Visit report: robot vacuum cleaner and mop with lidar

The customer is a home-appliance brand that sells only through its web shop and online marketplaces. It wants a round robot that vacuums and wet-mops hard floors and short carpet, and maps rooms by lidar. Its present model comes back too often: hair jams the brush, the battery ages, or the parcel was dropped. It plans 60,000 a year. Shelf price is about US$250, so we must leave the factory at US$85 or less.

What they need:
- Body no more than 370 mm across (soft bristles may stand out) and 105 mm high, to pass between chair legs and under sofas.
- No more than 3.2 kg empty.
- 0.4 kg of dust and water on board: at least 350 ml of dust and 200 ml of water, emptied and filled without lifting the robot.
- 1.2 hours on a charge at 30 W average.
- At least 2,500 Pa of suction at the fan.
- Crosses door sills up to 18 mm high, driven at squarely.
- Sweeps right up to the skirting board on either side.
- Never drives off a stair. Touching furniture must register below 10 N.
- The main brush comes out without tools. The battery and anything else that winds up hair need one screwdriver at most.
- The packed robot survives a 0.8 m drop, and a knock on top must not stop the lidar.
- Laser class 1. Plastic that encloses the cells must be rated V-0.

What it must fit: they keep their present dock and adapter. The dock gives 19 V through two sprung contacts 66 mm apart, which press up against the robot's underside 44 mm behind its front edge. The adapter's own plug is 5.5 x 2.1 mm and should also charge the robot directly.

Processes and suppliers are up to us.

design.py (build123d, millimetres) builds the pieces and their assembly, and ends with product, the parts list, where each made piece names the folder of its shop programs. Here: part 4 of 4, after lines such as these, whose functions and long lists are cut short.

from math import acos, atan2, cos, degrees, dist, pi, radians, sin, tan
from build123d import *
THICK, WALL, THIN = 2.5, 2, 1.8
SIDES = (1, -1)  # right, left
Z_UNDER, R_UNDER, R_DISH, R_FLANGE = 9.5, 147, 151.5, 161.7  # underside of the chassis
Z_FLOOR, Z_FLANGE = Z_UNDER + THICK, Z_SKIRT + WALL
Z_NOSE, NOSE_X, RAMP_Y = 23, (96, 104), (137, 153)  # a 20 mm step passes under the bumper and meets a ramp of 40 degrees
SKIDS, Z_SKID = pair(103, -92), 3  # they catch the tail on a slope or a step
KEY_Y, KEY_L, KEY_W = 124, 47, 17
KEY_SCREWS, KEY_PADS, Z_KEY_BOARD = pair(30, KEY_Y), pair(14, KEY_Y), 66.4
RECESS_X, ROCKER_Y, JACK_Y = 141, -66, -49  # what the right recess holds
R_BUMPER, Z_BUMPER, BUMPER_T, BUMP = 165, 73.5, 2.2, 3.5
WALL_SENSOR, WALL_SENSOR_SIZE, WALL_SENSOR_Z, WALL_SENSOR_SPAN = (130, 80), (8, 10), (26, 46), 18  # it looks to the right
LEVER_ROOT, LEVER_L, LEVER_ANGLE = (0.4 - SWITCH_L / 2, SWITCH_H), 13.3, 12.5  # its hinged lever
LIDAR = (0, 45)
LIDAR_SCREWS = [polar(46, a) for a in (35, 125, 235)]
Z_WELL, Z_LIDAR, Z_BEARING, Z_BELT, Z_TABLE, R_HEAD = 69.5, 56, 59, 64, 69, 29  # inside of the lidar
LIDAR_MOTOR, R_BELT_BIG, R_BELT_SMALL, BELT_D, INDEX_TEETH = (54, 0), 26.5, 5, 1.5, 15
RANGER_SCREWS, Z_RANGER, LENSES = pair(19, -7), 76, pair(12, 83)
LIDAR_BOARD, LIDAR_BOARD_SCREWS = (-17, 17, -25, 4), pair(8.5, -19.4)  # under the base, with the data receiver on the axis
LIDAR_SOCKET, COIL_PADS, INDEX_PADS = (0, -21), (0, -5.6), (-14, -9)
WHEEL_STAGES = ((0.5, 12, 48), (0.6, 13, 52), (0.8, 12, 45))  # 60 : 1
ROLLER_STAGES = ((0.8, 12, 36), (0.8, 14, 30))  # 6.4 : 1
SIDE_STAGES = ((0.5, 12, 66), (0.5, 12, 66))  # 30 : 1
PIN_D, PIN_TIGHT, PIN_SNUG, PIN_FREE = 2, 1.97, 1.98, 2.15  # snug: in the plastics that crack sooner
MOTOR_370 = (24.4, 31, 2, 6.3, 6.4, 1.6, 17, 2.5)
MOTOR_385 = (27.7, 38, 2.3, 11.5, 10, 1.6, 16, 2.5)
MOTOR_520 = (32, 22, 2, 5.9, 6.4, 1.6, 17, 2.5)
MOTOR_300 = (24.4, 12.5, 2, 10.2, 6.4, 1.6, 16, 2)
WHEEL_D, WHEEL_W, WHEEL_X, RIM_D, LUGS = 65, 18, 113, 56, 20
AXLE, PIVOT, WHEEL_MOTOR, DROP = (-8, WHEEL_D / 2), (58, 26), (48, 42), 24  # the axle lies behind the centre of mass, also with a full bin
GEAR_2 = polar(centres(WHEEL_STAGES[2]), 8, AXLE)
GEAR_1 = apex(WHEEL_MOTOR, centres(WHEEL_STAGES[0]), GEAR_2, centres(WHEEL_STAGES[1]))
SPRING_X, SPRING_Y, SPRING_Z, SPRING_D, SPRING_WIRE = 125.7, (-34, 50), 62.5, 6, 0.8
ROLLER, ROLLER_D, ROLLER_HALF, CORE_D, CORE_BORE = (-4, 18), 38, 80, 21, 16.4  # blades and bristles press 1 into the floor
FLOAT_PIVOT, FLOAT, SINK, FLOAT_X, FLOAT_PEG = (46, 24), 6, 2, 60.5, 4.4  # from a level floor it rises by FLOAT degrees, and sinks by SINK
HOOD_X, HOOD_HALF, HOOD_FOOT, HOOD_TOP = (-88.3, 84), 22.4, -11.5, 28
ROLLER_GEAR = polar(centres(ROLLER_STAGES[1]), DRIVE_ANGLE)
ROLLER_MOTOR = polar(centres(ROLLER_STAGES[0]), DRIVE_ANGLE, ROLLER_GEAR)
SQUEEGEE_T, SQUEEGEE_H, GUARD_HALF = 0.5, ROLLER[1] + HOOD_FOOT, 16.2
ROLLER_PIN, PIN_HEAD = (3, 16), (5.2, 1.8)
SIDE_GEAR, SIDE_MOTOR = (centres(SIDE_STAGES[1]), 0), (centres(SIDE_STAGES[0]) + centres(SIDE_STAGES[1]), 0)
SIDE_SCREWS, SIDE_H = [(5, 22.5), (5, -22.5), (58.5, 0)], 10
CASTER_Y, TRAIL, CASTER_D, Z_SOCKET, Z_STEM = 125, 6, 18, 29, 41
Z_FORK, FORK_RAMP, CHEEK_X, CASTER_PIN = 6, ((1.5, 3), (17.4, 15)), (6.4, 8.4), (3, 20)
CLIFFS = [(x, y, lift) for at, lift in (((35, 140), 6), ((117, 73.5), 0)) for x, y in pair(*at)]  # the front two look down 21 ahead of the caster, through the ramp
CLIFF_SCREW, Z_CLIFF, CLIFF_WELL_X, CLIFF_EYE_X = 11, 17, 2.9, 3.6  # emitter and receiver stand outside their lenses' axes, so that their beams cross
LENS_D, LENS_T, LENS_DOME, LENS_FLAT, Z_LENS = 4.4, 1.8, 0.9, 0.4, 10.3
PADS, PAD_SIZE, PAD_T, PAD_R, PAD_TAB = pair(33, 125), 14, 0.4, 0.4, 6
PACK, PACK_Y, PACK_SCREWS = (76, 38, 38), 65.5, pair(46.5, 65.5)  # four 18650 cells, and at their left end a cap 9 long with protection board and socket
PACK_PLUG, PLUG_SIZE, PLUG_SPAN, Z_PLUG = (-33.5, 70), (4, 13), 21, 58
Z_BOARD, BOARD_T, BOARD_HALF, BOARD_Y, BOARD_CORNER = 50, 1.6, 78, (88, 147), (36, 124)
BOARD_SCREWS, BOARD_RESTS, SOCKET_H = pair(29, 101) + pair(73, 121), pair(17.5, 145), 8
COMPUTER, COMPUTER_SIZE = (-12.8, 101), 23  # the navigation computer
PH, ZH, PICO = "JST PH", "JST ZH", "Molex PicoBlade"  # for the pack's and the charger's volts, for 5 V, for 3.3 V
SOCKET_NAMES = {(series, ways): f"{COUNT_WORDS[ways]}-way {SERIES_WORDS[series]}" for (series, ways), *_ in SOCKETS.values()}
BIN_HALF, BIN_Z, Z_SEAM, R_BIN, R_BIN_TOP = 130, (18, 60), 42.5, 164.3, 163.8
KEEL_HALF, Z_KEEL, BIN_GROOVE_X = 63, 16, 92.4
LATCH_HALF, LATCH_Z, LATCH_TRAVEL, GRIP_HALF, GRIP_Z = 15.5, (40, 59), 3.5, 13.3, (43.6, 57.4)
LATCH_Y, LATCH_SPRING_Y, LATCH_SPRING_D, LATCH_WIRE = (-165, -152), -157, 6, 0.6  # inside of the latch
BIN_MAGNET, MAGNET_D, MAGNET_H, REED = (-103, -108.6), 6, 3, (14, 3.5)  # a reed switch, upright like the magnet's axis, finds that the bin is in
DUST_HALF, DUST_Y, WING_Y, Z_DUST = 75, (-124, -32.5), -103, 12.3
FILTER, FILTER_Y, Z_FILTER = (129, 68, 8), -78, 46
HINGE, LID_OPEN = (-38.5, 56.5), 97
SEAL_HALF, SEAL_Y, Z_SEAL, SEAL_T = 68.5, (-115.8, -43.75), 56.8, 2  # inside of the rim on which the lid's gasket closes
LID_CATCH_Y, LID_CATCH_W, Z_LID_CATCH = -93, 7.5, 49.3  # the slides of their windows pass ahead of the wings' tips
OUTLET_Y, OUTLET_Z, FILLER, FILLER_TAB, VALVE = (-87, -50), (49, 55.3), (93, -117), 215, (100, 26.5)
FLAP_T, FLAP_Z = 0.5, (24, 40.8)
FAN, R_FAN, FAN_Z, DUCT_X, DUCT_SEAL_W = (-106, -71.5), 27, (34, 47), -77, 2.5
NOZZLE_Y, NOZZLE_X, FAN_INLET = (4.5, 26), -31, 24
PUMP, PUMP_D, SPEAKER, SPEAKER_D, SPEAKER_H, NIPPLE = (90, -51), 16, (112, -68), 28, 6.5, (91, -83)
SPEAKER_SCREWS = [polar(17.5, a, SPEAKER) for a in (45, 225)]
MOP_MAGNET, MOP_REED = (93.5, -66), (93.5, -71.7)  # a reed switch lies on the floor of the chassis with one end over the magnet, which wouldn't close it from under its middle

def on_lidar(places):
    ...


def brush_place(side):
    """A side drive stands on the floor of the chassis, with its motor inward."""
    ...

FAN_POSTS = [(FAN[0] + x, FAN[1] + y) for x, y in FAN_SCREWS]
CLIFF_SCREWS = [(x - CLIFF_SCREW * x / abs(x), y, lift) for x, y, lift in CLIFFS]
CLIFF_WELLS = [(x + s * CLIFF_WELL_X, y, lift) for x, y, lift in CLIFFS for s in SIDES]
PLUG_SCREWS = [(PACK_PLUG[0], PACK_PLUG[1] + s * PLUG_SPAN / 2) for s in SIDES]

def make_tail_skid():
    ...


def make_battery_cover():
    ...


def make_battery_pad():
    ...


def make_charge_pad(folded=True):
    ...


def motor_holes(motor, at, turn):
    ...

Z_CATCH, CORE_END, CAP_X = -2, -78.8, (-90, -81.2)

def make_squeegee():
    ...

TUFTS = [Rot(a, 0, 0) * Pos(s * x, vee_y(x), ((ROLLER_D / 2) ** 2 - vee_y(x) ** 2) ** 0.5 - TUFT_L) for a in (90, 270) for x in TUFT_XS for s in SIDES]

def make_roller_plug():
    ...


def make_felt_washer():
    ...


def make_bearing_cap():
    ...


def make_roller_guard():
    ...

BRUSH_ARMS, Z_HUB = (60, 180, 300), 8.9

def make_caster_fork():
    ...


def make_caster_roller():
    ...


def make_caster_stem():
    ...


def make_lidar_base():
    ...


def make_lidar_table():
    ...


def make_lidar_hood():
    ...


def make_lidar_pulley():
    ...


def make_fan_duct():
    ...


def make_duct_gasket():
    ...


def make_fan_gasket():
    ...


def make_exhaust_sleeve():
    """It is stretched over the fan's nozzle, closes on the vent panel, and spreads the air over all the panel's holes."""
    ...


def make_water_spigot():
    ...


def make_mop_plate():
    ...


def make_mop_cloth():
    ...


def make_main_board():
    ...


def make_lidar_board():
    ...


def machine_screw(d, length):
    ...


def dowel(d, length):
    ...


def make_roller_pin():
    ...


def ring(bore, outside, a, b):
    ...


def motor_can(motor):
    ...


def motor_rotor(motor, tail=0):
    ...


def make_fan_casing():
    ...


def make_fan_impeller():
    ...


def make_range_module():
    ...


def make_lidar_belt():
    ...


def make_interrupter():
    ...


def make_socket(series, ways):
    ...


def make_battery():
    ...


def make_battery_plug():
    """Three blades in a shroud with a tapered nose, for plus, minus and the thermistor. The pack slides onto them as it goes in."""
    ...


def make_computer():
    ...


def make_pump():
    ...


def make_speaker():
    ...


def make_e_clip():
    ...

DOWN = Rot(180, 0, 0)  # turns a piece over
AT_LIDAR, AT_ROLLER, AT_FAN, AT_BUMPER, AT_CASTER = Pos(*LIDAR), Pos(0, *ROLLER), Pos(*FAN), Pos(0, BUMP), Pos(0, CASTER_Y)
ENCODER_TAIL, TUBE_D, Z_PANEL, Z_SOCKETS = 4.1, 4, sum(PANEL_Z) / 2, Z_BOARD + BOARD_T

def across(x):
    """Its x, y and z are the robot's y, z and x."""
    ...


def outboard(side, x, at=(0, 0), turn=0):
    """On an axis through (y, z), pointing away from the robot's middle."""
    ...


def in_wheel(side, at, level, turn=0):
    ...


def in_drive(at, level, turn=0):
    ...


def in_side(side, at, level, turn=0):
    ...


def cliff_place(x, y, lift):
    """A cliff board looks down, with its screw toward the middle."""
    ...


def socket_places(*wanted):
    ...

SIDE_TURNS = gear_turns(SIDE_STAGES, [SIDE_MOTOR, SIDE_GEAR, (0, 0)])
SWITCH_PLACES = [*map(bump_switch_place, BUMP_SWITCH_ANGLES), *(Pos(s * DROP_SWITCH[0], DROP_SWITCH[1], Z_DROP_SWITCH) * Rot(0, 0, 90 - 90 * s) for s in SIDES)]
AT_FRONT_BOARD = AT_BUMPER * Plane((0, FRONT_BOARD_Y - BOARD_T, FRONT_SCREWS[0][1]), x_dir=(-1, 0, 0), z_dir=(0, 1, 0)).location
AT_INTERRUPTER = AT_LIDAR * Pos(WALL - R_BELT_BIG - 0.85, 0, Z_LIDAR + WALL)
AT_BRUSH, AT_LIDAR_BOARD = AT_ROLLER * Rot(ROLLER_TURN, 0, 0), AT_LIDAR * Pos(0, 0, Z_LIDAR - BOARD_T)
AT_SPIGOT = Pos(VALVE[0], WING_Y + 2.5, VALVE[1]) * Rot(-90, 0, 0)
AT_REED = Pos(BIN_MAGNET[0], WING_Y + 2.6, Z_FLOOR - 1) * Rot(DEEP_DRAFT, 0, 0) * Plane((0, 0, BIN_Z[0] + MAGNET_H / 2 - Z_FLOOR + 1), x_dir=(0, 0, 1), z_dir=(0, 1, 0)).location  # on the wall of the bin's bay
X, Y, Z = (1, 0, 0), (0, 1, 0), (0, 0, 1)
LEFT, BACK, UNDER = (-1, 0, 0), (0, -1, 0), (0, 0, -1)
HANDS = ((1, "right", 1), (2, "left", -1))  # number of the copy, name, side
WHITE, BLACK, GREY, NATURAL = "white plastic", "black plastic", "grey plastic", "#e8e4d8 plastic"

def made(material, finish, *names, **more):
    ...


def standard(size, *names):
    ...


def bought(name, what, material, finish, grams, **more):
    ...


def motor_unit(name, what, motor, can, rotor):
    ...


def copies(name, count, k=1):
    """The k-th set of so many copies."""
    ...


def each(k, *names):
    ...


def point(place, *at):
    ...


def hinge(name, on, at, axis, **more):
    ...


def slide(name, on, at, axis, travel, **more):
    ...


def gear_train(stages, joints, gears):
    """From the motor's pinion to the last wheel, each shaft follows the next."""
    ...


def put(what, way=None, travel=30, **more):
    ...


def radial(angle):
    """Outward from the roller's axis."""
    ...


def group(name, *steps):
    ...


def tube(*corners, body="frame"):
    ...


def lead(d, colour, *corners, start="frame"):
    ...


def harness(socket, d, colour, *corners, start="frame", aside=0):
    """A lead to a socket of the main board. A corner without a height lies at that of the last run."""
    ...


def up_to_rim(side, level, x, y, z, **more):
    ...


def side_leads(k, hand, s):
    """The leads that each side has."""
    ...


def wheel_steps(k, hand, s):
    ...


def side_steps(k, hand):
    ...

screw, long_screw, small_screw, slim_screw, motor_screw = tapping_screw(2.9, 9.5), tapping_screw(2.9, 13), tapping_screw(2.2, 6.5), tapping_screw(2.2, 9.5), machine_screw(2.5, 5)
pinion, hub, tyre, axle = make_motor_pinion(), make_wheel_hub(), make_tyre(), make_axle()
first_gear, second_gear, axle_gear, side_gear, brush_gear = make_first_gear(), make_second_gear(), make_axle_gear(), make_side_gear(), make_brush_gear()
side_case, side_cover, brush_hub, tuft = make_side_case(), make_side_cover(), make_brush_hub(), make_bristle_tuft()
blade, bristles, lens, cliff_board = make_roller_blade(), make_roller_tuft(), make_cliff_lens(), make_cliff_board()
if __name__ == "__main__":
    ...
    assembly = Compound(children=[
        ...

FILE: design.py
        *[AT_BRUSH * place * bristles for place in TUFTS],  # Roller tuft
        AT_ROLLER * across(CORE_END) * make_roller_plug(),  # Roller plug-1
        AT_ROLLER * across(CAP_X[0] + PIN_HEAD[1] + 0.2) * make_roller_pin(),  # Roller pin-1
        AT_ROLLER * across(-ROLLER_HALF - 1) * make_felt_washer(),  # Felt washer-1
        AT_ROLLER * across(CAP_X[0]) * make_bearing_cap(),  # Bearing cap-1
        AT_ROLLER * make_roller_guard(),  # Roller guard-1
        AT_ROLLER * Pos(0, SQUEEGEE_T - GUARD_HALF, HOOD_FOOT - SQUEEGEE_H) * Rot(90, 0, 0) * make_squeegee(),  # Squeegee-1
        *[brush_place(s) * side_case for s in SIDES],  # Side case
        *[brush_place(s) * side_cover for s in SIDES],  # Side cover
        *[in_side(s, at, SIDE_H + THIN) * screw for s in SIDES for at in SIDE_SCREWS],  # Side drive screw
        *[in_side(s, SIDE_MOTOR, SIDE_H + THIN, 90) * DOWN * motor_can(MOTOR_520) for s in SIDES],  # Brush motor
        *[in_side(s, SIDE_MOTOR, SIDE_H + THIN) * DOWN * motor_rotor(MOTOR_520) for s in SIDES],  # Brush rotor
        *[in_side(s, at, SIDE_H) * DOWN * motor_screw for s in SIDES for at in motor_holes(MOTOR_520, SIDE_MOTOR, 90)],  # Brush motor screw
        in_side(1, SIDE_MOTOR, SIDE_H - 0.5, SIDE_TURNS[0]) * DOWN * pinion,  # Motor pinion-3
        in_side(-1, SIDE_MOTOR, SIDE_H - 0.5, SIDE_TURNS[0]) * DOWN * pinion,  # Motor pinion-4
        *[in_side(s, SIDE_GEAR, 0) * dowel(PIN_D, 12) for s in SIDES],  # Side gear pin
        *[in_side(s, SIDE_GEAR, SIDE_H - 1.1, SIDE_TURNS[1]) * DOWN * side_gear for s in SIDES],  # Side gear
        *[brush_place(s) * brush_gear for s in SIDES],  # Brush gear
        *[in_side(s, (0, 0), -Z_FLOOR) * brush_hub for s in SIDES],  # Brush hub
        *[in_side(s, (0, 0), -Z_FLOOR, a) * tuft for s in SIDES for a in BRUSH_ARMS],  # Bristle tuft
        *[in_side(s, (0, 0), 5 - Z_FLOOR) * DOWN * slim_screw for s in SIDES],  # Brush screw
        AT_CASTER * make_caster_fork(),  # Caster fork-1
        AT_CASTER * make_caster_stem(),  # Caster stem-1
        AT_CASTER * Pos(0, 0, Z_STEM + 0.1) * make_e_clip(),  # Caster clip-1
        AT_CASTER * outboard(1, 0, (-TRAIL, CASTER_D / 2)) * make_caster_roller(),  # Caster roller-1
        AT_CASTER * outboard(1, -CASTER_PIN[1] / 2, (-TRAIL, CASTER_D / 2)) * dowel(*CASTER_PIN),  # Caster pin-1
        AT_LIDAR * make_lidar_base(),  # Lidar base-1
        *[AT_LIDAR * Pos(*at, Z_LIDAR) * DOWN * small_screw for at in LIDAR_SCREWS],  # Lidar screw
        AT_LIDAR_BOARD * make_lidar_board(),  # Lidar board-1
        *[AT_LIDAR_BOARD * Pos(*at) * DOWN * small_screw for at in LIDAR_BOARD_SCREWS],  # Lidar board screw
        AT_LIDAR * Pos(0, 0, Z_BEARING) * ring(24.3, 32, 0, 7),  # Lidar bearing outer ring-1
        AT_LIDAR * Pos(0, 0, Z_BEARING) * ring(20, 23.8, 0, 7),  # Lidar bearing inner ring-1
        AT_LIDAR * Pos(0, 0, Z_BEARING + 1) * ring(6, 12, 0, 6),  # Fixed coil-1
        AT_LIDAR * Pos(0, 0, Z_BEARING + 1) * ring(12.8, 16.5, 0, 6),  # Turning coil-1
        AT_LIDAR * make_lidar_table(),  # Lidar table-1
        AT_LIDAR * make_range_module(),  # Range module-1
        *[AT_LIDAR * Pos(*at, Z_RANGER + 1.2) * small_screw for at in RANGER_SCREWS],  # Range module screw
        AT_LIDAR * make_lidar_hood(),  # Lidar hood-1
        AT_INTERRUPTER * make_interrupter(),  # Interrupter-1
        AT_LIDAR * Pos(*LIDAR_MOTOR, Z_LIDAR) * Rot(0, 0, 90) * motor_can(MOTOR_300),  # Lidar motor-1
        AT_LIDAR * Pos(*LIDAR_MOTOR, Z_LIDAR) * motor_rotor(MOTOR_300),  # Lidar rotor-1
        *[AT_LIDAR * Pos(*at, Z_LIDAR + WALL) * machine_screw(2, 4) for at in motor_holes(MOTOR_300, LIDAR_MOTOR, 90)],  # Lidar motor screw
        AT_LIDAR * Pos(*LIDAR_MOTOR) * make_lidar_pulley(),  # Lidar pulley-1
        AT_LIDAR * Pos(0, 0, Z_BELT) * make_lidar_belt(),  # Lidar belt-1
        AT_FAN * make_fan_casing(),  # Fan casing-1
        AT_FAN * make_fan_impeller(),  # Fan impeller-1
        AT_FAN * make_fan_duct(),  # Fan duct-1
        AT_FAN * Pos(0, 0, FAN_Z[1] - 0.3) * make_fan_gasket(),  # Fan gasket-1
        *[Pos(*at, FAN_Z[1] + WALL) * long_screw for at in FAN_POSTS],  # Fan screw
        outboard(1, DUCT_X, (FAN[1], 0)) * make_duct_gasket(),  # Duct gasket-1
        AT_FAN * make_exhaust_sleeve(),  # Exhaust sleeve-1
        Pos(*PUMP, Z_FLOOR) * make_pump(),  # Water pump-1
        AT_SPIGOT * make_water_spigot(),  # Water spigot-1
        make_mop_plate(),  # Mop plate-1
        make_mop_cloth(),  # Mop cloth-1
        Pos(*SPEAKER, Z_FLOOR) * make_speaker(),  # Speaker-1
        *[Pos(*at, Z_FLOOR + SPEAKER_H) * small_screw for at in SPEAKER_SCREWS],  # Speaker screw
        *[Pos(x, y, Z_LENS + lift) * lens for x, y, lift in CLIFF_WELLS],  # Cliff lens
        *[cliff_place(*at) * cliff_board for at in CLIFFS],  # Cliff board
        *[Pos(x, y, Z_CLIFF + lift + BOARD_T) * small_screw for x, y, lift in CLIFF_SCREWS],  # Cliff board screw
        *[Pos(*at, Z_UNDER) * make_charge_pad() for at in PADS],  # Charge pad
        *[Pos(*at) * make_tail_skid() for at in SKIDS],  # Tail skid
        *[Pos(*at, Z_FLOOR) * small_screw for at in SKIDS],  # Skid screw
        Pos(0, PACK_Y, Z_FLOOR + 1 + PACK[2] / 2) * make_battery(),  # Battery-1
        Pos(*PACK_PLUG, Z_PLUG) * make_battery_plug(),  # Battery plug-1
        *[Pos(*at, Z_PLUG + BOARD_T) * small_screw for at in PLUG_SCREWS],  # Battery plug screw
        Pos(0, PACK_Y, Z_FLOOR) * make_battery_pad(),  # Battery pad-1
        make_battery_cover(),  # Battery cover-1
        *[Pos(*at, Z_UNDER) * DOWN * slim_screw for at in PACK_SCREWS],  # Battery cover screw
        Pos(0, 0, Z_BOARD) * make_main_board(),  # Main board-1
        *[Pos(*at, Z_SOCKETS) * screw for at in BOARD_SCREWS],  # Main board screw
        Pos(*COMPUTER, Z_SOCKETS) * make_computer(),  # Navigation computer-1
        *[place * make_socket(PH, 2) for place in socket_places(PH, 2)],  # Two-way socket
        *[place * make_socket(PH, 3) for place in socket_places(PH, 3)],  # Three-way socket
        *[place * make_socket(PH, 4) for place in socket_places(PH, 4)],  # Four-way socket
        *[place * make_socket(PH, 5) for place in socket_places(PH, 5)],  # Five-way socket
        *[place * make_socket(PH, 6) for place in socket_places(PH, 6)],  # Six-way socket
        *[place * make_socket(PH, 7) for place in socket_places(PH, 7)],  # Seven-way socket
        *[place * make_socket(ZH, 2) for place in socket_places(ZH, 2)],  # Two-way small socket
        *[place * make_socket(ZH, 3) for place in socket_places(ZH, 3)],  # Three-way small socket
        *[place * make_socket(ZH, 4) for place in socket_places(ZH, 4)],  # Four-way small socket
        *[place * make_socket(PICO, 2) for place in socket_places(PICO, 2)],  # Two-way fine socket
        *[place * make_socket(PICO, 4) for place in socket_places(PICO, 4)],  # Four-way fine socket
        *[place * make_socket(PICO, 6) for place in socket_places(PICO, 6)],  # Six-way fine socket
    ])

    sockets = [copy for kind, name in SOCKET_NAMES.items() for copy in copies(name, len(socket_places(*kind)))]
    roller_motor, fan_motor = point(in_drive(ROLLER_MOTOR, -MOTOR_385[1]), 3.5, -6.5), (FAN[0] - 13.8, FAN[1] - 2.5, FAN_Z[0] - 9)
    lidar_motor, coil_pads, index_pads, lidar_socket = on_lidar([LIDAR_MOTOR, COIL_PADS, INDEX_PADS, LIDAR_SOCKET])
    rocker_end, reed_end, tufts = (RECESS_X - 17.1, ROCKER_Y + 3.5, Z_PANEL), point(AT_REED, REED[0] / 2, 0, REED[1] / 2), copies("Roller tuft", len(TUFTS))
    index, front = point(AT_INTERRUPTER, -3.5, 0, 1.4), point(AT_FRONT_BOARD, -12, 8, BOARD_T / 2)
    pump_top, tube_top = Z_FLOOR + 40, Z_FLOOR + 52.5
    levers = {"right bump lever": "Bumper-1", "left bump lever": "Bumper-1", "right drop lever": "Wheel cover right-1", "left drop lever": "Wheel cover left-1"}
    lid_catches, lid_edge = {f"{hand} lid catch": 6 for _, hand, _ in HANDS}, DUST_HALF - WALL - 0.4

    product = {
        "name": "Robot vacuum cleaner and mop with lidar",
        "yearly": 60000,
        "pieces": {
            **made("ABS", WHITE, "Lid"),
            **made("PC-ABS", WHITE, "Top shell", "Bumper", "Turret cover"),
            **made("PC", BLACK, "Bin base", "Bin top"),
            **made("aluminium 5052-H32", "aluminium", "Turret cap"),
            **made("PC", GREY, "Key panel"),
            **made("PC", "#1a1012 plastic", "Bumper window", "Cliff lens"),  # clear to infrared
            **made("PC-ABS V0", BLACK, "Chassis", "Battery cover"),
            **made("PC-ABS", BLACK, "Lidar hood"),
            **made("ABS", BLACK, "Bin lid", "Vent panel", "Switch panel", "Bumper strip", "Wheel housing right", "Wheel housing left", "Roller hood", "Roller core", "Fan duct", "Mop plate"),
            **made("ABS", GREY, "Roller guard"),
            **made("PA6-GF30", GREY, "Wheel case right", "Wheel case left", "Wheel cover right", "Wheel cover left"),
            **made("PA6", GREY, "Roller case", "Roller cover", "Side case", "Side cover"),
            **made("acetal (POM)", BLACK, "Latch", "Caster roller", "Tail skid"),
            **made("acetal (POM)", WHITE, "Motor pinion", "Second gear", "Roller pinion", "Roller drive gear", "Brush gear", "Lidar pulley", "Bearing cap", "Pivot clamp"),
            **made("PA6", NATURAL, "First gear", "Axle gear", "Roller gear", "Side gear"),
            **made("PA6", BLACK, "Wheel hub", "Caster fork", "Brush hub", "Lidar base", "Lidar table", "Roller plug", "Water spigot"),
            **made("TPU", "black rubber", "Tyre"),
            **made("rubber NR", "#d86a1e rubber", "Roller blade"),
            **made("silicone", "grey rubber", "Fill plug"),
            **made("rubber EPDM", "black rubber", "Exhaust sleeve", "Dust flap", "Squeegee"),
            **made("rubber EPDM", "black rubber", "Mouth boot", flexible=True),
            **made("foam", "black foam", "Lid gasket", "Filter gasket", "Duct gasket", "Fan gasket", "Battery pad"),
            **made("felt", "grey felt", "Felt washer"),
            **made("fabric", "grey fabric", "Mop cloth"),
            **made("cold-heading steel C10C", "zinc steel", "Axle", "Caster stem"),
            **made("spring steel", "steel", "Suspension spring"),
            **made("stainless steel 304", "stainless steel", "Latch spring"),
            **made("stainless spring steel 301", "stainless steel", "Bumper spring", flexible=True),
            **made("brass C260", "nickel", "Charge pad", set=True),
            **made("FR4", "green", "Main board", "Key board", "Front board", "Cliff board", "Lidar board"),
            **standard("TAPPING 2.9x9.5", "Tower screw", "Spring screw", "Wheel housing screw", "Clamp screw", "Side drive screw", "Main board screw"),
            **standard("TAPPING 2.9x13", "Fan screw"),
            **standard("TAPPING 2.2x6.5", "Turret screw", "Key board screw", "Speaker screw", "Front board screw", "Wheel case screw", "Roller case screw", "Roller cover screw", "Lidar screw", "Range module screw", "Cliff board screw", "Battery plug screw", "Skid screw",
                       "Lidar board screw", "Wall sensor screw"),
            **standard("TAPPING 2.2x9.5", "Brush screw", "Battery cover screw"),  # the brush is driven by its square, not by its screw
            **bought("Strip screw", "countersunk tapping screw ISO 7050 ST2.2 x 9.5", "steel", "zinc steel", 0.2, threads=[{"male": True, "d": 2.2, "pitch": -0.8, "from": [0, 0, -0.8], "to": [0, 0, -9.5]}]),
            **standard("ISO7045 M2.5x5", "Wheel motor screw", "Roller motor screw", "Brush motor screw"),  # motor screws have a locking patch
            **standard("ISO7045 M2x4", "Lidar motor screw"),
            **{name: {"bought": f"ISO2338 {size}"} for name, size in (("Side gear pin", "2x12"), ("Roller gear pin", "2x14"), ("Wheel gear pin", "2x16"), ("Caster pin", "3x20"))},  # each shut in at both ends
            # the knurls of these pins and of the motors' shafts are drawn plain
            **{name: {"bought": f"steel pin {size}, knurled at one end", "material": "steel", "finish": "steel", "grams": grams}
               for name, size, grams in (("Hinge pin", "2 x 8", 0.2), ("Roller pin", "3 x 16 with round head", 1.1), ("Pivot pin", "4 x 60", 5.9))},
            **bought("Drive bearing outer ring", "ball bearing 6700-2RS, 10 x 15 x 4", "steel", "steel", 1.1),
            **bought("Drive bearing inner ring", "ball bearing 6700-2RS, 10 x 15 x 4", "steel", "steel", 0.8),
            **standard("MAGNET 6x3", "Bin magnet", "Mop magnet"),
            **standard("BEARING 6804", "Lidar bearing inner ring", "Lidar bearing outer ring"),
            **standard("DIN6799 3.2", "Caster clip"),
            **standard("SWITCH rocker", "Main switch"),
            **standard("JACK 5.5x2.1", "Charging jack"),
            **standard("ISO4035 M8x1", "Jack nut"),
            **motor_unit("Wheel", "DC motor 370, 12 V 3 W 4800 rpm, knurled shaft and rear shaft", MOTOR_370, 34, 16),
            **motor_unit("Roller", "DC motor 385, 12 V 9 W 6400 rpm, knurled shaft", MOTOR_385, 48, 22),
            **motor_unit("Brush", "DC motor 520, 12 V 2 W 9000 rpm, knurled shaft", MOTOR_520, 38, 17),
            **motor_unit("Lidar", "DC motor 300, 5 V 0.4 W 1600 rpm, knurled shaft", MOTOR_300, 15, 6),
            **bought("Encoder board", "two-channel Hall sensor board, 3.3 V", "FR4", "green", 2),
            **bought("Encoder magnet", "ferrite encoder ring 2 x 15 x 2, 22 poles", "ferrite", BLACK, 1.5),
            **bought("Axle bush", "oiled sintered flanged bush 5 x 8 x 12", "sintered bronze", "bronze", 2.9),
            **bought("Fan casing", "brushless blower motor 14.4 V 18 W 3000 Pa with driver", "PBT-GF30", BLACK, 80),
            **bought("Fan impeller", "brushless blower motor 14.4 V 18 W 3000 Pa with driver", "PBT-GF30", GREY, 28),
            **bought("Water pump", "micro diaphragm pump 5 V 0.6 W", "ABS", WHITE, 16),
            **bought("Tank valve", "self-closing slit valve for an 8 mm hole", "silicone", "grey rubber", 0.6),
            **bought("Battery plug", "three-blade battery connector, 5 A, plastic rated V-0", "PA6", BLACK, 1.5),
            **bought("Battery", "lithium-ion pack 4S1P 14.4 V 3400 mAh with protection board and thermistor, cap and sleeve rated V-0", "PVC", "blue plastic", 210),
            **bought("Range module", "laser triangulation range module, class 1, 5 V 0.8 W, with optical data link, and tuned rectifier and regulator for its coil", "PC", BLACK, 30),
            **bought("Fixed coil", "wireless power transmitter coil 6 x 12 x 6, 24 uH", "copper", "copper", 3),
            **bought("Turning coil", "wireless power receiver coil 12.8 x 16.5 x 6, 56 uH", "copper", "copper", 3),
            **bought("Navigation computer", "Linux system-on-module 23 x 23, Cortex-A7 1.2 GHz, 128 MB RAM, 256 MB flash, Wi-Fi with aerial, 5 V 1.2 W", "FR4", "steel", 4),
            **bought("Wall sensor", "infrared distance sensor, 20 to 150 mm, analogue, 5 V", "PC", BLACK, 2.7),
            **bought("Reed switch", "moulded reed sensor 14 x 3.5, normally open, 0.5 A, 10 W", "PA6", BLACK, 0.4),
            **bought("Interrupter", "slotted photo interrupter, 3.3 V", "PC", BLACK, 0.2),
            **bought("Lidar belt", "round belt 1.5 x 205", "rubber", "black rubber", 0.5),  # drawn as fitted, stretched by 5 %
            **bought("Microswitch", "subminiature microswitch with lever, 30 V 0.1 A", "PBT-GF30", BLACK, 0.7),
            **bought("Switch lever", "subminiature microswitch with lever, 30 V 0.1 A", "stainless spring steel 301", "stainless steel", 0.1),
            **bought("Speaker", "speaker 28 mm 8 ohm 1 W", "steel", BLACK, 7),
            **bought("Filter", "pleated HEPA filter 129 x 68 x 8 with nylon mesh and pull tab", "paper", "white paper", 26),
            **bought("Key pad", "conductive foam pad 8 x 7", "foam", "grey foam", 0.1),
            **bought("Roller tuft", "nylon bristle tuft 2.2 x 10 with its wire staple", "PA6", GREY, 0.04, flexible=True),
            **bought("Bristle tuft", "nylon bristle tuft 72 mm", "PA6", BLACK, 0.45, flexible=True),
            **{name: {"bought": f"{series} socket, {ways} ways, with its plug", "material": "PA6", "finish": WHITE, "grams": round(ways * (0.15 if series == PH else 0.06), 2)} for (series, ways), name in SOCKET_NAMES.items()},
        },
        "bodies": {
            "frame": ["Chassis-1"],
            **{name: members for k, hand, _ in HANDS for name, members in {
                f"{hand} arm": [f"Wheel case {hand}-1", f"Wheel cover {hand}-1", *each(k, "Wheel motor", "Encoder board", "Axle bush"), *copies("Wheel case screw", 3, k), *copies("Wheel motor screw", 2, k), *copies("Wheel gear pin", 2, k)],
                f"{hand} wheel": each(k, "Axle", "Axle gear", "Wheel hub", "Tyre"),
                f"{hand} second gear": each(k, "Second gear"),
                f"{hand} first gear": each(k, "First gear"),
                f"{hand} wheel rotor": each(k, "Wheel rotor", "Motor pinion", "Encoder magnet"),
                f"{hand} brush": [*each(k, "Brush gear", "Brush hub", "Brush screw"), *copies("Bristle tuft", 3, k)],
                f"{hand} side gear": each(k, "Side gear"),
                f"{hand} brush rotor": [f"Brush rotor-{k}", f"Motor pinion-{k + 2}"],
            }.items()},
            "float": [*each(1, "Roller hood", "Mouth boot", "Squeegee", "Roller case", "Roller cover", "Roller motor", "Roller gear pin", "Drive bearing outer ring", "Bearing cap", "Roller guard"),
                      *copies("Roller case screw", 2), *copies("Roller cover screw", 3), *copies("Roller motor screw", 2)],
            "roller": [*each(1, "Roller core", "Roller drive gear", "Drive bearing inner ring", "Roller plug", "Roller pin", "Felt washer"), *copies("Roller blade", 2), *tufts],
            "roller gear": ["Roller gear-1"],
            "roller rotor": each(1, "Roller rotor", "Roller pinion"),
            "lidar": [*each(1, "Lidar table", "Lidar bearing inner ring", "Turning coil", "Range module", "Lidar hood"), *copies("Range module screw", 2)],
            "lidar rotor": each(1, "Lidar rotor", "Lidar pulley"),
            "fan": ["Fan impeller-1"],
            "caster": each(1, "Caster fork", "Caster stem", "Caster clip", "Caster pin"),
            "caster roller": ["Caster roller-1"],
            "bumper": [*each(1, "Bumper", "Bumper window", "Front board", "Bumper strip"), *copies("Front board screw", 2), *copies("Strip screw", 5)],
            "bin": each(1, "Bin base", "Bin top", "Latch spring", "Filter", "Filter gasket", "Dust flap", "Fill plug", "Tank valve", "Bin magnet"),
            "latch": ["Latch-1"],
            **{name: [f"Switch lever-{k}"] for k, name in enumerate(levers, 1)},
            "bin lid": ["Bin lid-1", "Lid gasket-1", *copies("Hinge pin", 2)],
        },
        # The welds are ultrasonic. The bin's top is moulded with its ridges; panels and window, which need not be tight, are spot welded through their flanges.
        "joins": [
            *([f"{a}-1", f"{b}-1", how] for a, b, how in (
                ("Lid", "Top shell", "glue"), ("Turret cap", "Turret cover", "glue"), ("Vent panel", "Top shell", "weld"), ("Switch panel", "Top shell", "weld"), ("Main switch", "Switch panel", "snap"),
                ("Bumper window", "Bumper", "weld"), ("Bin top", "Bin base", "weld"), ("Dust flap", "Bin base", "glue"), ("Fill plug", "Bin top", "press"), ("Tank valve", "Bin base", "press"),
                ("Lid gasket", "Bin lid", "glue"), ("Filter gasket", "Bin top", "glue"), ("Fan gasket", "Fan duct", "glue"), ("Squeegee", "Roller guard", "glue"),
                ("Mouth boot", "Roller hood", "glue"), ("Roller guard", "Roller hood", "snap"), ("Roller gear pin", "Roller case", "press"), ("Roller gear pin", "Roller cover", "press"), ("Roller pinion", "Roller rotor", "press"),
                ("Roller plug", "Roller core", "glue"), ("Roller pin", "Roller plug", "press"), ("Caster stem", "Caster fork", "press"), ("Caster pin", "Caster fork", "snap"),
                ("Drive bearing outer ring", "Roller case", "press"), ("Roller drive gear", "Drive bearing inner ring", "press"), ("Bin magnet", "Bin base", "glue"), ("Mop magnet", "Mop plate", "glue"), ("Navigation computer", "Main board", "solder"),
                ("Lidar bearing outer ring", "Lidar base", "glue"), ("Lidar bearing inner ring", "Lidar table", "glue"), ("Fixed coil", "Lidar base", "glue"), ("Turning coil", "Lidar table", "glue"),
                ("Lidar hood", "Lidar table", "glue"), ("Interrupter", "Lidar base", "glue"), ("Lidar pulley", "Lidar rotor", "press"), ("Duct gasket", "Fan duct", "glue"), ("Exhaust sleeve", "Fan casing", "press"),
                ("Water pump", "Chassis", "glue"), ("Water spigot", "Chassis", "glue"), ("Mop plate", "Chassis", "snap"), ("Mop cloth", "Mop plate", "glue"), ("Battery pad", "Battery cover", "glue"))),
            *([*two, how] for k, hand, _ in HANDS for *two, how in (
                (f"Pivot pin-{k}", f"Wheel housing {hand}-1", "press"), (f"Axle bush-{k}", f"Wheel case {hand}-1", "press"), *((pin, f"Wheel {half} {hand}-1", "press") for pin in copies("Wheel gear pin", 2, k) for half in ("case", "cover")),
                (*each(k, "Encoder board", "Wheel motor"), "solder"), (*each(k, "Encoder magnet", "Wheel rotor"), "glue"), (*each(k, "Motor pinion", "Wheel rotor"), "press"),
                (*each(k, "Axle gear", "Axle"), "press"), (*each(k, "Wheel hub", "Axle"), "press"), (*each(k, "Tyre", "Wheel hub"), "overmould"),
                (f"Motor pinion-{k + 2}", f"Brush rotor-{k}", "press"), (*each(k, "Side gear pin", "Side case"), "press"), (*each(k, "Side gear pin", "Side cover"), "press"),
                *((t, f"Brush hub-{k}", "glue") for t in copies("Bristle tuft", 3, k)),
                (f"Roller blade-{k}", "Roller core-1", "snap"), (f"Hinge pin-{k}", "Bin lid-1", "press"),
                (f"Microswitch-{k}", "Chassis-1", "glue"), (f"Microswitch-{k + 2}", "Chassis-1", "glue"), (f"Charge pad-{k}", "Chassis-1", "stake"), (f"Key pad-{k}", "Key board-1", "glue"))),
            *([socket, "Main board-1", "solder"] for socket in sockets),
            *([name, "Roller core-1", "press"] for name in tufts),
            *([name, "Chassis-1", "glue"] for name in [*copies("Cliff lens", len(CLIFF_WELLS)), *copies("Reed switch", 2)]),
        ],

        "joints": [
            *(joint for _, hand, s in HANDS for joint in (
                hinge(f"{hand} arm", "frame", (s * WHEEL_X, *PIVOT), X, range=[0, DROP], lifted=True),
                *(hinge(f"{hand} {name}", f"{hand} arm", point(in_wheel(s, at, 6)), X) for name, at in (("wheel", AXLE), ("second gear", GEAR_2), ("first gear", GEAR_1), ("wheel rotor", WHEEL_MOTOR))),
                *(hinge(f"{hand} {name}", "frame", point(in_side(s, at, 5)), Z) for name, at in (("brush", (0, 0)), ("side gear", SIDE_GEAR), ("brush rotor", SIDE_MOTOR))))),
            hinge("float", "frame", (0, *FLOAT_PIVOT), LEFT, range=[-SINK, FLOAT], lifted=True, holds_by="load"),  # it rides on the floor, on the guard's runners
            *(hinge(name, "float", point(in_drive(at, 5)), X) for name, at in (("roller", (0, 0)), ("roller gear", ROLLER_GEAR), ("roller rotor", ROLLER_MOTOR))),
            hinge("lidar", "frame", (*LIDAR, Z_BELT), Z),
            hinge("lidar rotor", "frame", (*lidar_motor, Z_BELT), Z),
            hinge("fan", "frame", (*FAN, FAN_Z[0]), Z),
            hinge("caster", "frame", (0, CASTER_Y, Z_SOCKET), Z),
            hinge("caster roller", "caster", (0, CASTER_Y - TRAIL, CASTER_D / 2), X),
            slide("bumper", "frame", (0, R_BUMPER, Z_NOSE), BACK, BUMP),  # it also gives SWAY to each side and yaws in its V notches
            *(hinge(name, "frame", point(place, LEVER_ROOT[0], 0, LEVER_ROOT[1]), [round(v, 4) for v in Plane(place).y_dir], range=[0, LEVER_ANGLE]) for name, place in zip(levers, SWITCH_PLACES)),
            slide("bin", "frame", (0, WING_Y, Z_SEAM), BACK, 140, comes_out=True, after={"latch": LATCH_TRAVEL}, holds_by=["Latch-1", "Top shell-1"]),
            slide("latch", "bin", (0, LATCH_SPRING_Y, LATCH_Z[0]), UNDER, LATCH_TRAVEL),
            hinge("bin lid", "bin", (0, *HINGE), LEFT, range=[0, LID_OPEN], after={"latch": LATCH_TRAVEL, "bin": 140, **lid_catches}, holds_by=["Bin lid-1", "Bin top-1"]),
        ],
        "limbs": [{"name": "dust flap", "of": "Dust flap-1", "box": [[-50, -10, -1], [50, 6, 1]], "at": [0, DUST_Y[1] - WALL - FLAP_T, sum(FLAP_Z) / 2 + 6], "axis": list(LEFT), "range": [0, 60]},
                  *({"name": f"{hand} lid catch", "of": "Bin lid-1", "at": [s * (lid_edge - 0.5), LID_CATCH_Y, Z_SEAL + 1], "axis": [0, s, 0], "range": [0, lid_catches[f"{hand} lid catch"]],
                     "box": [[s * lid_edge - 2, LID_CATCH_Y - LID_CATCH_W, Z_FILTER], [s * lid_edge + 2, LID_CATCH_Y + LID_CATCH_W, Z_SEAL + 1]]} for _, hand, s in HANDS)],
        "stops": [
            *(stop for _, hand, _ in HANDS for stop in ({"joint": f"{hand} arm", "at": 0, "between": [f"Wheel case {hand}-1", f"Wheel housing {hand}-1"]},
                                                        {"joint": f"{hand} arm", "at": DROP, "between": [f"Wheel cover {hand}-1", "Chassis-1"]})),
            {"joint": "float", "at": -SINK, "between": ["Roller hood-1", "Chassis-1"]},
            {"joint": "float", "at": FLOAT, "between": ["Roller hood-1", "Top shell-1"]},
            {"joint": "bumper", "at": 0, "between": ["Bumper strip-1", "Chassis-1"]},
            {"joint": "bumper", "at": BUMP, "between": ["Bumper-1", "Chassis-1"]},
            {"joint": "bin", "at": 0, "between": ["Bin base-1", "Chassis-1"]},
            {"joint": "latch", "at": 0, "between": ["Latch-1", "Bin top-1"]},
            {"joint": "latch", "at": LATCH_TRAVEL, "between": ["Latch-1", "Bin base-1"]},
            {"joint": "bin lid", "at": 0, "between": ["Bin lid-1", "Filter-1"]},
            {"joint": "bin lid", "at": LID_OPEN, "between": ["Bin lid-1", "Bin top-1"]},
        ],
        "couples": [
            *(couple for k, hand, _ in HANDS for couple in (
                *gear_train(WHEEL_STAGES, [f"{hand} {name}" for name in ("wheel rotor", "first gear", "second gear", "wheel")], each(k, "Motor pinion", "First gear", "Second gear", "Axle gear")),
                *gear_train(SIDE_STAGES, [f"{hand} {name}" for name in ("brush rotor", "side gear", "brush")], [f"Motor pinion-{k + 2}", *each(k, "Side gear", "Brush gear")]))),
            *gear_train(ROLLER_STAGES, ["roller rotor", "roller gear", "roller"], each(1, "Roller pinion", "Roller gear", "Roller drive gear")),
            {"follows": "lidar rotor", "drive": "lidar", "between": ["Lidar pulley-1", "Lidar table-1"], "belt": "Lidar belt-1"},
        ],
        "rolls": {"along": list(Y), "wheels": [["right wheel", "Tyre-1"], ["left wheel", "Tyre-2"], ["caster roller", "Caster roller-1"]]},
        "bends": [["Mouth boot-1", "Bin base-1"], ["Mouth boot-1", "Bin top-1"], ["Bumper spring-1", "Bumper-1"]],
        "followers": [{"joint": name, "between": [f"Switch lever-{k}", pusher], "toward": -1} for k, (name, pusher) in enumerate(levers.items(), 1)],  # each is sprung inside its switch
        "springs": [
            *({"copy": f"Suspension spring-{k}", "from": ["frame", [s * SPRING_X, SPRING_Y[0], SPRING_Z]], "to": [f"{hand} arm", [s * SPRING_X, SPRING_Y[1], SPRING_Z]]} for k, hand, s in HANDS),
            {"copy": "Latch spring-1", "from": ["bin", [0, LATCH_SPRING_Y, Z_KEEL + THIN]], "to": ["latch", [0, LATCH_SPRING_Y, LATCH_Z[0]]]},
        ],
        "drives": [
            *(drive for k, hand, _ in HANDS for drive in ({"joint": f"{hand} wheel", "by": each(k, "Wheel motor", "Wheel rotor"), "rated": 0.2, "peak": 0.6, "speed": 480},
                                                          {"joint": f"{hand} brush", "by": each(k, "Brush motor", "Brush rotor"), "rated": 0.03, "peak": 0.1, "speed": 1800})),
            {"joint": "roller", "by": each(1, "Roller motor", "Roller rotor"), "rated": 0.05, "peak": 0.16, "speed": 6000},
            {"joint": "lidar", "by": each(1, "Lidar motor", "Lidar rotor"), "rated": 0.004, "peak": 0.012, "speed": 1800},
            {"joint": "fan", "by": each(1, "Fan casing", "Fan impeller"), "rated": 0.004, "peak": 0.01, "speed": 180000},
        ],
        "tools": [{"on": "Bin base-1", "at": [0, FILTER_Y, Z_SEAM], "payload_kg": 0.4}],  # dust and water
        # Rails: the pack gives 14.4 V, 2.1 A running and 4 A at most, through a 5 A fuse and the main switch, which cuts all drives.
        #   A converter makes 5 V, 2 A from it, and a regulator 3.3 V, 0.5 A. The controller pulses the 12 V motors so that they see no more than that.
        # Charger: a BQ24650 steps the 19 V of pads or jack down to 0.6 A, then holds 16.8 V, and stops by itself or if the pack is too hot or cold.
        #   It lives on the 19 V and feeds the pack ahead of the main switch, so that it also wakes a flat pack.
        # The navigation computer maps and plans from the range data, and has the Wi-Fi; the controller runs motors and sensors.
        # Wheel motors, 0.85 A peak: a DRV8870 bridge each, with the Hall encoder on the same six-way lead. Shorted, they brake. A shunt under each bridge tells the controller the torque.
        # Roller, 2 A peak, and side brushes, 0.6 A peak: an AO3400A low-side switch each, on 14.4 V, two-way leads. A shunt under each tells the controller of a jam.
        #   The left brush's socket has its poles changed over, so that the two like drives turn opposite ways and both sweep inward.
        # Fan, 1.3 A: its own driver, on a four-way lead with PWM and tacho. Pump and lidar motor: low-side switches on 5 V, two-way leads. One wire of the pump's goes through the mop's reed switch.
        # Lidar board: on a four-way lead, with a 5 V that is switched off at rest. It drives the fixed coil, takes the range module's data by light
        #   through the hollow post, and feeds the interrupter. The range module makes its own 5 V from the turning coil.
        # Cliff boards and wall sensor: four-way leads to analogue inputs. Bumper, wheel-drop and bin switches: two-way leads to digital inputs.
        # Both poles and the thermistor reach the board through the battery's plug, so the pack is changed from below.
        # Key board and front board: flat six-way leads. Speaker: PAM8302 amplifier, two-way lead.
        # The leads of top shell and bumper have loops with 100 or more of slack. They are plugged in while the top is held open above the chassis,
        #   and the front lead's other end while the bumper is held off; then the loops are folded in.
        "cables": [
            *(wire for hand in HANDS for wire in side_leads(*hand)),
            *harness("battery", 1.6, "red", (*PACK_PLUG, Z_PLUG + BOARD_T), PACK_PLUG, (2, 80)),
            *harness("switch", 1.5, "red", rocker_end, *up_to_rim(1, 3, 117, *rocker_end[1:]), (52, 77.5, 57.5), (23.5, 77.5), aside=-1.5),
            *harness("switch", 1.1, "red", (RECESS_X - 13, JACK_Y, Z_PANEL), *up_to_rim(1, 1, 121, JACK_Y, Z_PANEL), (52, 77.5, 52.5), (28, 80), aside=4.5),
            *harness("pump", 1, "blue", (PUMP[0] + PUMP_D / 2, PUMP[1], 28), *up_to_rim(1, 2, 106, PUMP[1], 28), (80, 94)),
            *lead(0.8, "blue", *((MOP_REED[0], y, z) for y, z in ((MOP_REED[1] + REED[0] / 2, Z_FLOOR + REED[1] / 2), (-61.1, Z_FLOOR + REED[1] / 2), (-61.1, 24), (-58.2, 24)))),  # the mop's reed switch to the pump
            *harness("speaker", 0.9, "grey", *up_to_rim(1, 4, SPEAKER[0], SPEAKER[1] - 2, Z_FLOOR + 8), (66, 82, 60), (55, 82)),
            *harness("fan", 1.3, "red", fan_motor, (-131.5, *fan_motor[1:]), *up_to_rim(-1, 2, -131.5, -86, fan_motor[2]), (-68, 80, 55), (-54, 80)),
            *harness("wall", 1, "blue", (*WALL_SENSOR, WALL_SENSOR_Z[1]), WALL_SENSOR),
            *harness("bin", 0.9, "yellow", reed_end, (*reed_end[:2], FAN_Z[0] - 3), *up_to_rim(-1, 4, -91.5, reed_end[1], FAN_Z[0] - 3), (-80, 94)),
            *harness("roller", 1.3, "red", roller_motor, (32, *roller_motor[1:]), (32, 38, 54.5), (32, 80, 54.5), (32, 80), start="float"),
            *harness("lidar motor", 1, "red", (lidar_motor[0], lidar_motor[1] + MOTOR_300[0] / 2, 48), (lidar_motor[0], 69, 48), (lidar_motor[0], 69, 29), (88, 76, 29), (88, 85, 29), (47, 82, 29), (47, 82)),
            *harness("lidar", 0.9, "red", (*lidar_socket, Z_LIDAR - BOARD_T), (*lidar_socket, 46.5), (-45, 8, 50), (-92, 8, 50), (-92, 20, 50), (-50, 34, 50), (-50, 80, 50), (-44, 82, 57), (-44, 82)),
            *lead(0.8, "yellow", index, (-33, *index[1:]), (-33, index_pads[1], index[2]), (-33, index_pads[1], 51), (*index_pads, 51), (*index_pads, Z_LIDAR - BOARD_T)),  # interrupter to lidar board
            *harness("keys", 0.8, "grey", (-12, KEY_Y + 6, Z_KEY_BOARD), (-12, KEY_Y + 6), (20, 112), (20, 100), (-34, 100), (-34, 112), (-22, 134)),  # flat
            *harness("front", 0.8, "grey", front, front[:2], (19, 146), (24, 128), (48, 116), (48, 103), (27, 103), (12, 128), start="bumper"),  # flat
            *({"d": 0.6, "finish": "copper", "through": [["frame", [s * 1.8, coil_pads[1], z], list(Z)] for z in (Z_LIDAR, Z_BEARING + 1)]} for s in SIDES),  # lidar board to fixed coil
            *({"d": 0.6, "finish": "copper", "through": [["lidar", [s * 6.9, LIDAR[1], z], list(Z)] for z in (Z_BEARING + 7, Z_RANGER)]} for s in SIDES),  # turning coil to range module
            tube((VALVE[0], WING_Y - 12, VALVE[1]), (VALVE[0], -129, VALVE[1]), (30, -131, Z_KEEL + THICK + 2.3), body="bin"),  # silicone tube, from the tank's lowest part to its valve
            tube(point(AT_SPIGOT, 0, 0, 11), (VALVE[0], -76, VALVE[1]), (VALVE[0], -76, tube_top), (PUMP[0] + 4, PUMP[1], tube_top), (PUMP[0] + 4, PUMP[1], pump_top)),  # silicone tube, tank to pump
            tube((PUMP[0] - 4, PUMP[1], pump_top), (PUMP[0] - 4, PUMP[1], tube_top), (*NIPPLE, tube_top), (*NIPPLE, Z_FLOOR + 9)),  # silicone tube, pump to mop
        ],
        "order": [
            put("Chassis-1"), put(copies("Charge pad", 2), UNDER), put(copies("Tail skid", 2), UNDER), put(copies("Skid screw", 2), Z, 60),
            put(copies("Cliff lens", 8), Z, 60), put(copies("Cliff board", 4), Z, 60), put(copies("Cliff board screw", 4), Z, 60),
            put(["Wall sensor-1", *copies("Reed switch", 2)], Z, 60), put(copies("Wall sensor screw", 2), Z, 60),
            group("caster roller", put("Caster roller-1"), put("Caster pin-1", X)),
            group("caster", put("Caster fork-1"), put("Caster stem-1", UNDER, 45), put("@caster roller", UNDER)),
            put("@caster", UNDER, 45), put("Caster clip-1", LEFT, 10),
            *(put(each(k, "Microswitch", "Switch lever"), Z, 50) for k in (1, 2, 3, 4)),
            put("Battery plug-1", Z), put(copies("Battery plug screw", 2), Z), put("Bumper spring-1", Z), put("Spring screw-1", Z), put(each(1, "Water pump", "Speaker", "Water spigot"), Z, 50), put(copies("Speaker screw", 2), Z, 50),
            *(step for hand in HANDS for step in wheel_steps(*hand)),
            *(step for k, hand, _ in HANDS for step in side_steps(k, hand)),
            group("roller drive", put("Roller case-1"), put(each(1, "Drive bearing outer ring", "Drive bearing inner ring"), X), put(each(1, "Roller motor", "Roller rotor"), LEFT), put(copies("Roller motor screw", 2), X), put("Roller gear pin-1", X), put("Roller pinion-1", X)),
            group("roller housing", put("Roller hood-1"), put("@roller drive", X, 50), put(copies("Roller case screw", 2), X), put("Roller drive gear-1", X), put("Roller gear-1", X),
                  put("Roller cover-1", X), put(copies("Roller cover screw", 3), X), put("Mouth boot-1", BACK)),
            put("@roller housing", Z, 70), put(copies("Pivot clamp", 2), Z, 50), put(copies("Clamp screw", 4), Z, 50),
            group("fan", put(each(1, "Fan casing", "Fan impeller")), put("Exhaust sleeve-1", LEFT)),
            group("duct", put("Fan duct-1"), put("Duct gasket-1", X), put("Fan gasket-1", UNDER, 10)),
            put("@fan", Z, 60), put("@duct", Z), put(copies("Fan screw", 2), Z),
            group("main board", put("Main board-1"), put([*sockets, "Navigation computer-1"], Z, 10)),
            put("@main board", Z), put(copies("Main board screw", 4), Z),
            group("bin lid", put("Bin lid-1"), put("Lid gasket-1", UNDER, 15)),
            group("bin", put("Bin base-1"), put("Bin magnet-1", UNDER, 15), put("Tank valve-1", Y, 20), put("Dust flap-1", BACK, 10), put("Latch spring-1", Z), put("Latch-1", Z), put("Bin top-1", Z), put("Filter gasket-1", Z),
                  put(each(1, "Filter", "Fill plug"), Z), put("@bin lid", Z), put("Hinge pin-1", X, 15), put("Hinge pin-2", LEFT, 15)),
            put("@bin", BACK, 140),
            group("lidar head", put("Lidar table-1"), put("Turning coil-1", UNDER, 15), put("Range module-1", Z), put(copies("Range module screw", 2), Z), put("Lidar hood-1", Z)),
            group("lidar", put("Lidar base-1"), put(each(1, "Lidar bearing outer ring", "Lidar bearing inner ring"), Z, 15), put(each(1, "Fixed coil", "Interrupter"), Z, 15),
                  put("Lidar board-1", UNDER, 15), put(copies("Lidar board screw", 2), UNDER, 15),
                  put(each(1, "Lidar motor", "Lidar rotor"), UNDER, 15), put(copies("Lidar motor screw", 2), Z, 15), put("Lidar pulley-1", Z, 15), put("@lidar head", Z, 15), put("Lidar belt-1", in_place="wound")),  # the belt is stretched over the head
            group("switch panel", put("Switch panel-1"), put(each(1, "Main switch", "Charging jack"), X, 40), put("Jack nut-1", LEFT, 15)),
            group("keys", put("Key board-1"), put(copies("Key pad", 2), Z, 10)),
            group("top", put("Top shell-1"), put("Vent panel-1", X, 20), put("@switch panel", LEFT, 25), put("Key panel-1", UNDER), put("@keys", UNDER), put(copies("Key board screw", 2), UNDER),
                  put("@lidar", UNDER, 45), put(copies("Lidar screw", 3), UNDER)),
            put("@top", Z, 70), put(copies("Tower screw", 8), UNDER, 60),
            put("Turret cover-1", Z), put(copies("Turret screw", 3), Z), put("Turret cap-1", Z), put("Lid-1", Z),
            group("bumper", put("Bumper-1"), put("Bumper window-1", BACK), put("Front board-1", BACK), put(copies("Front board screw", 2), BACK)),
            put("@bumper", Y, 180), put("Bumper strip-1", UNDER), put(copies("Strip screw", 5), UNDER),
            group("roller end", put("Roller pin-1"), put("Bearing cap-1", X), put("Felt washer-1", X)),
            group("roller", put("Roller core-1"), put("Roller blade-1", radial(0)), put("Roller blade-2", radial(180)), put(tufts[:len(tufts) // 2], radial(90)), put(tufts[len(tufts) // 2:], radial(270)),
                  put("Roller plug-1", LEFT), put("@roller end", LEFT)),
            group("guard", put("Roller guard-1"), put("Squeegee-1", UNDER, 10)),
            put("@roller", path=[[-5.7, 0, 0], [0, 0, -45]]), put("@guard", UNDER),
            group("battery cover", put("Battery cover-1"), put("Battery pad-1", Z, 10)),
            put("Battery-1", UNDER, 55), put("@battery cover", UNDER), put(copies("Battery cover screw", 2), UNDER),
            *(step for k, hand, _ in HANDS for step in (group(f"{hand} brush", put(each(k, "Brush hub")), put(copies("Bristle tuft", 3, k), Z, 10)), put(f"@{hand} brush", UNDER), put(each(k, "Brush screw"), UNDER))),
            group("mop", put("Mop plate-1"), put("Mop magnet-1", Z, 10), put("Mop cloth-1", UNDER, 10)),
            put("@mop", UNDER),
        ],
        "show": [
            {"move": {"roll": 300, "lidar": 1080, "roller": -1440, "right brush": 720, "left brush": -720, "fan": 2880, "dust flap": 45}, "seconds": 3, "steady": True},
            {"move": {"bumper": BUMP, "float": FLOAT}, "seconds": 0.5},
            {"move": {"roll": 200, "bumper": 0, "float": 0, "lidar": 1440, "roller": -1800, "right brush": 1080, "left brush": -1080, "fan": 3600}, "seconds": 1},
            {"move": {"dust flap": 0, "latch": LATCH_TRAVEL}, "seconds": 0.3},
            {"move": {"bin": 140}, "seconds": 1},
            {"move": lid_catches, "seconds": 0.1},
            {"move": {"bin lid": 90}, "seconds": 0.7},
        ],
        "spec": {"size": [330, None, 95], "grams": 2800, "volts": 14.4, "watts": 30, "run_hours": 1.2,
                 "flows": [{"of": "air", "in": [0, ROLLER[0] - 17, ROLLER[1] - 8], "out": [FAN[0] + NOZZLE_X + 2, FAN[1] + sum(NOZZLE_Y) / 2, sum(FAN_Z) / 2], "open": {"dust flap": 60}}]},
    }
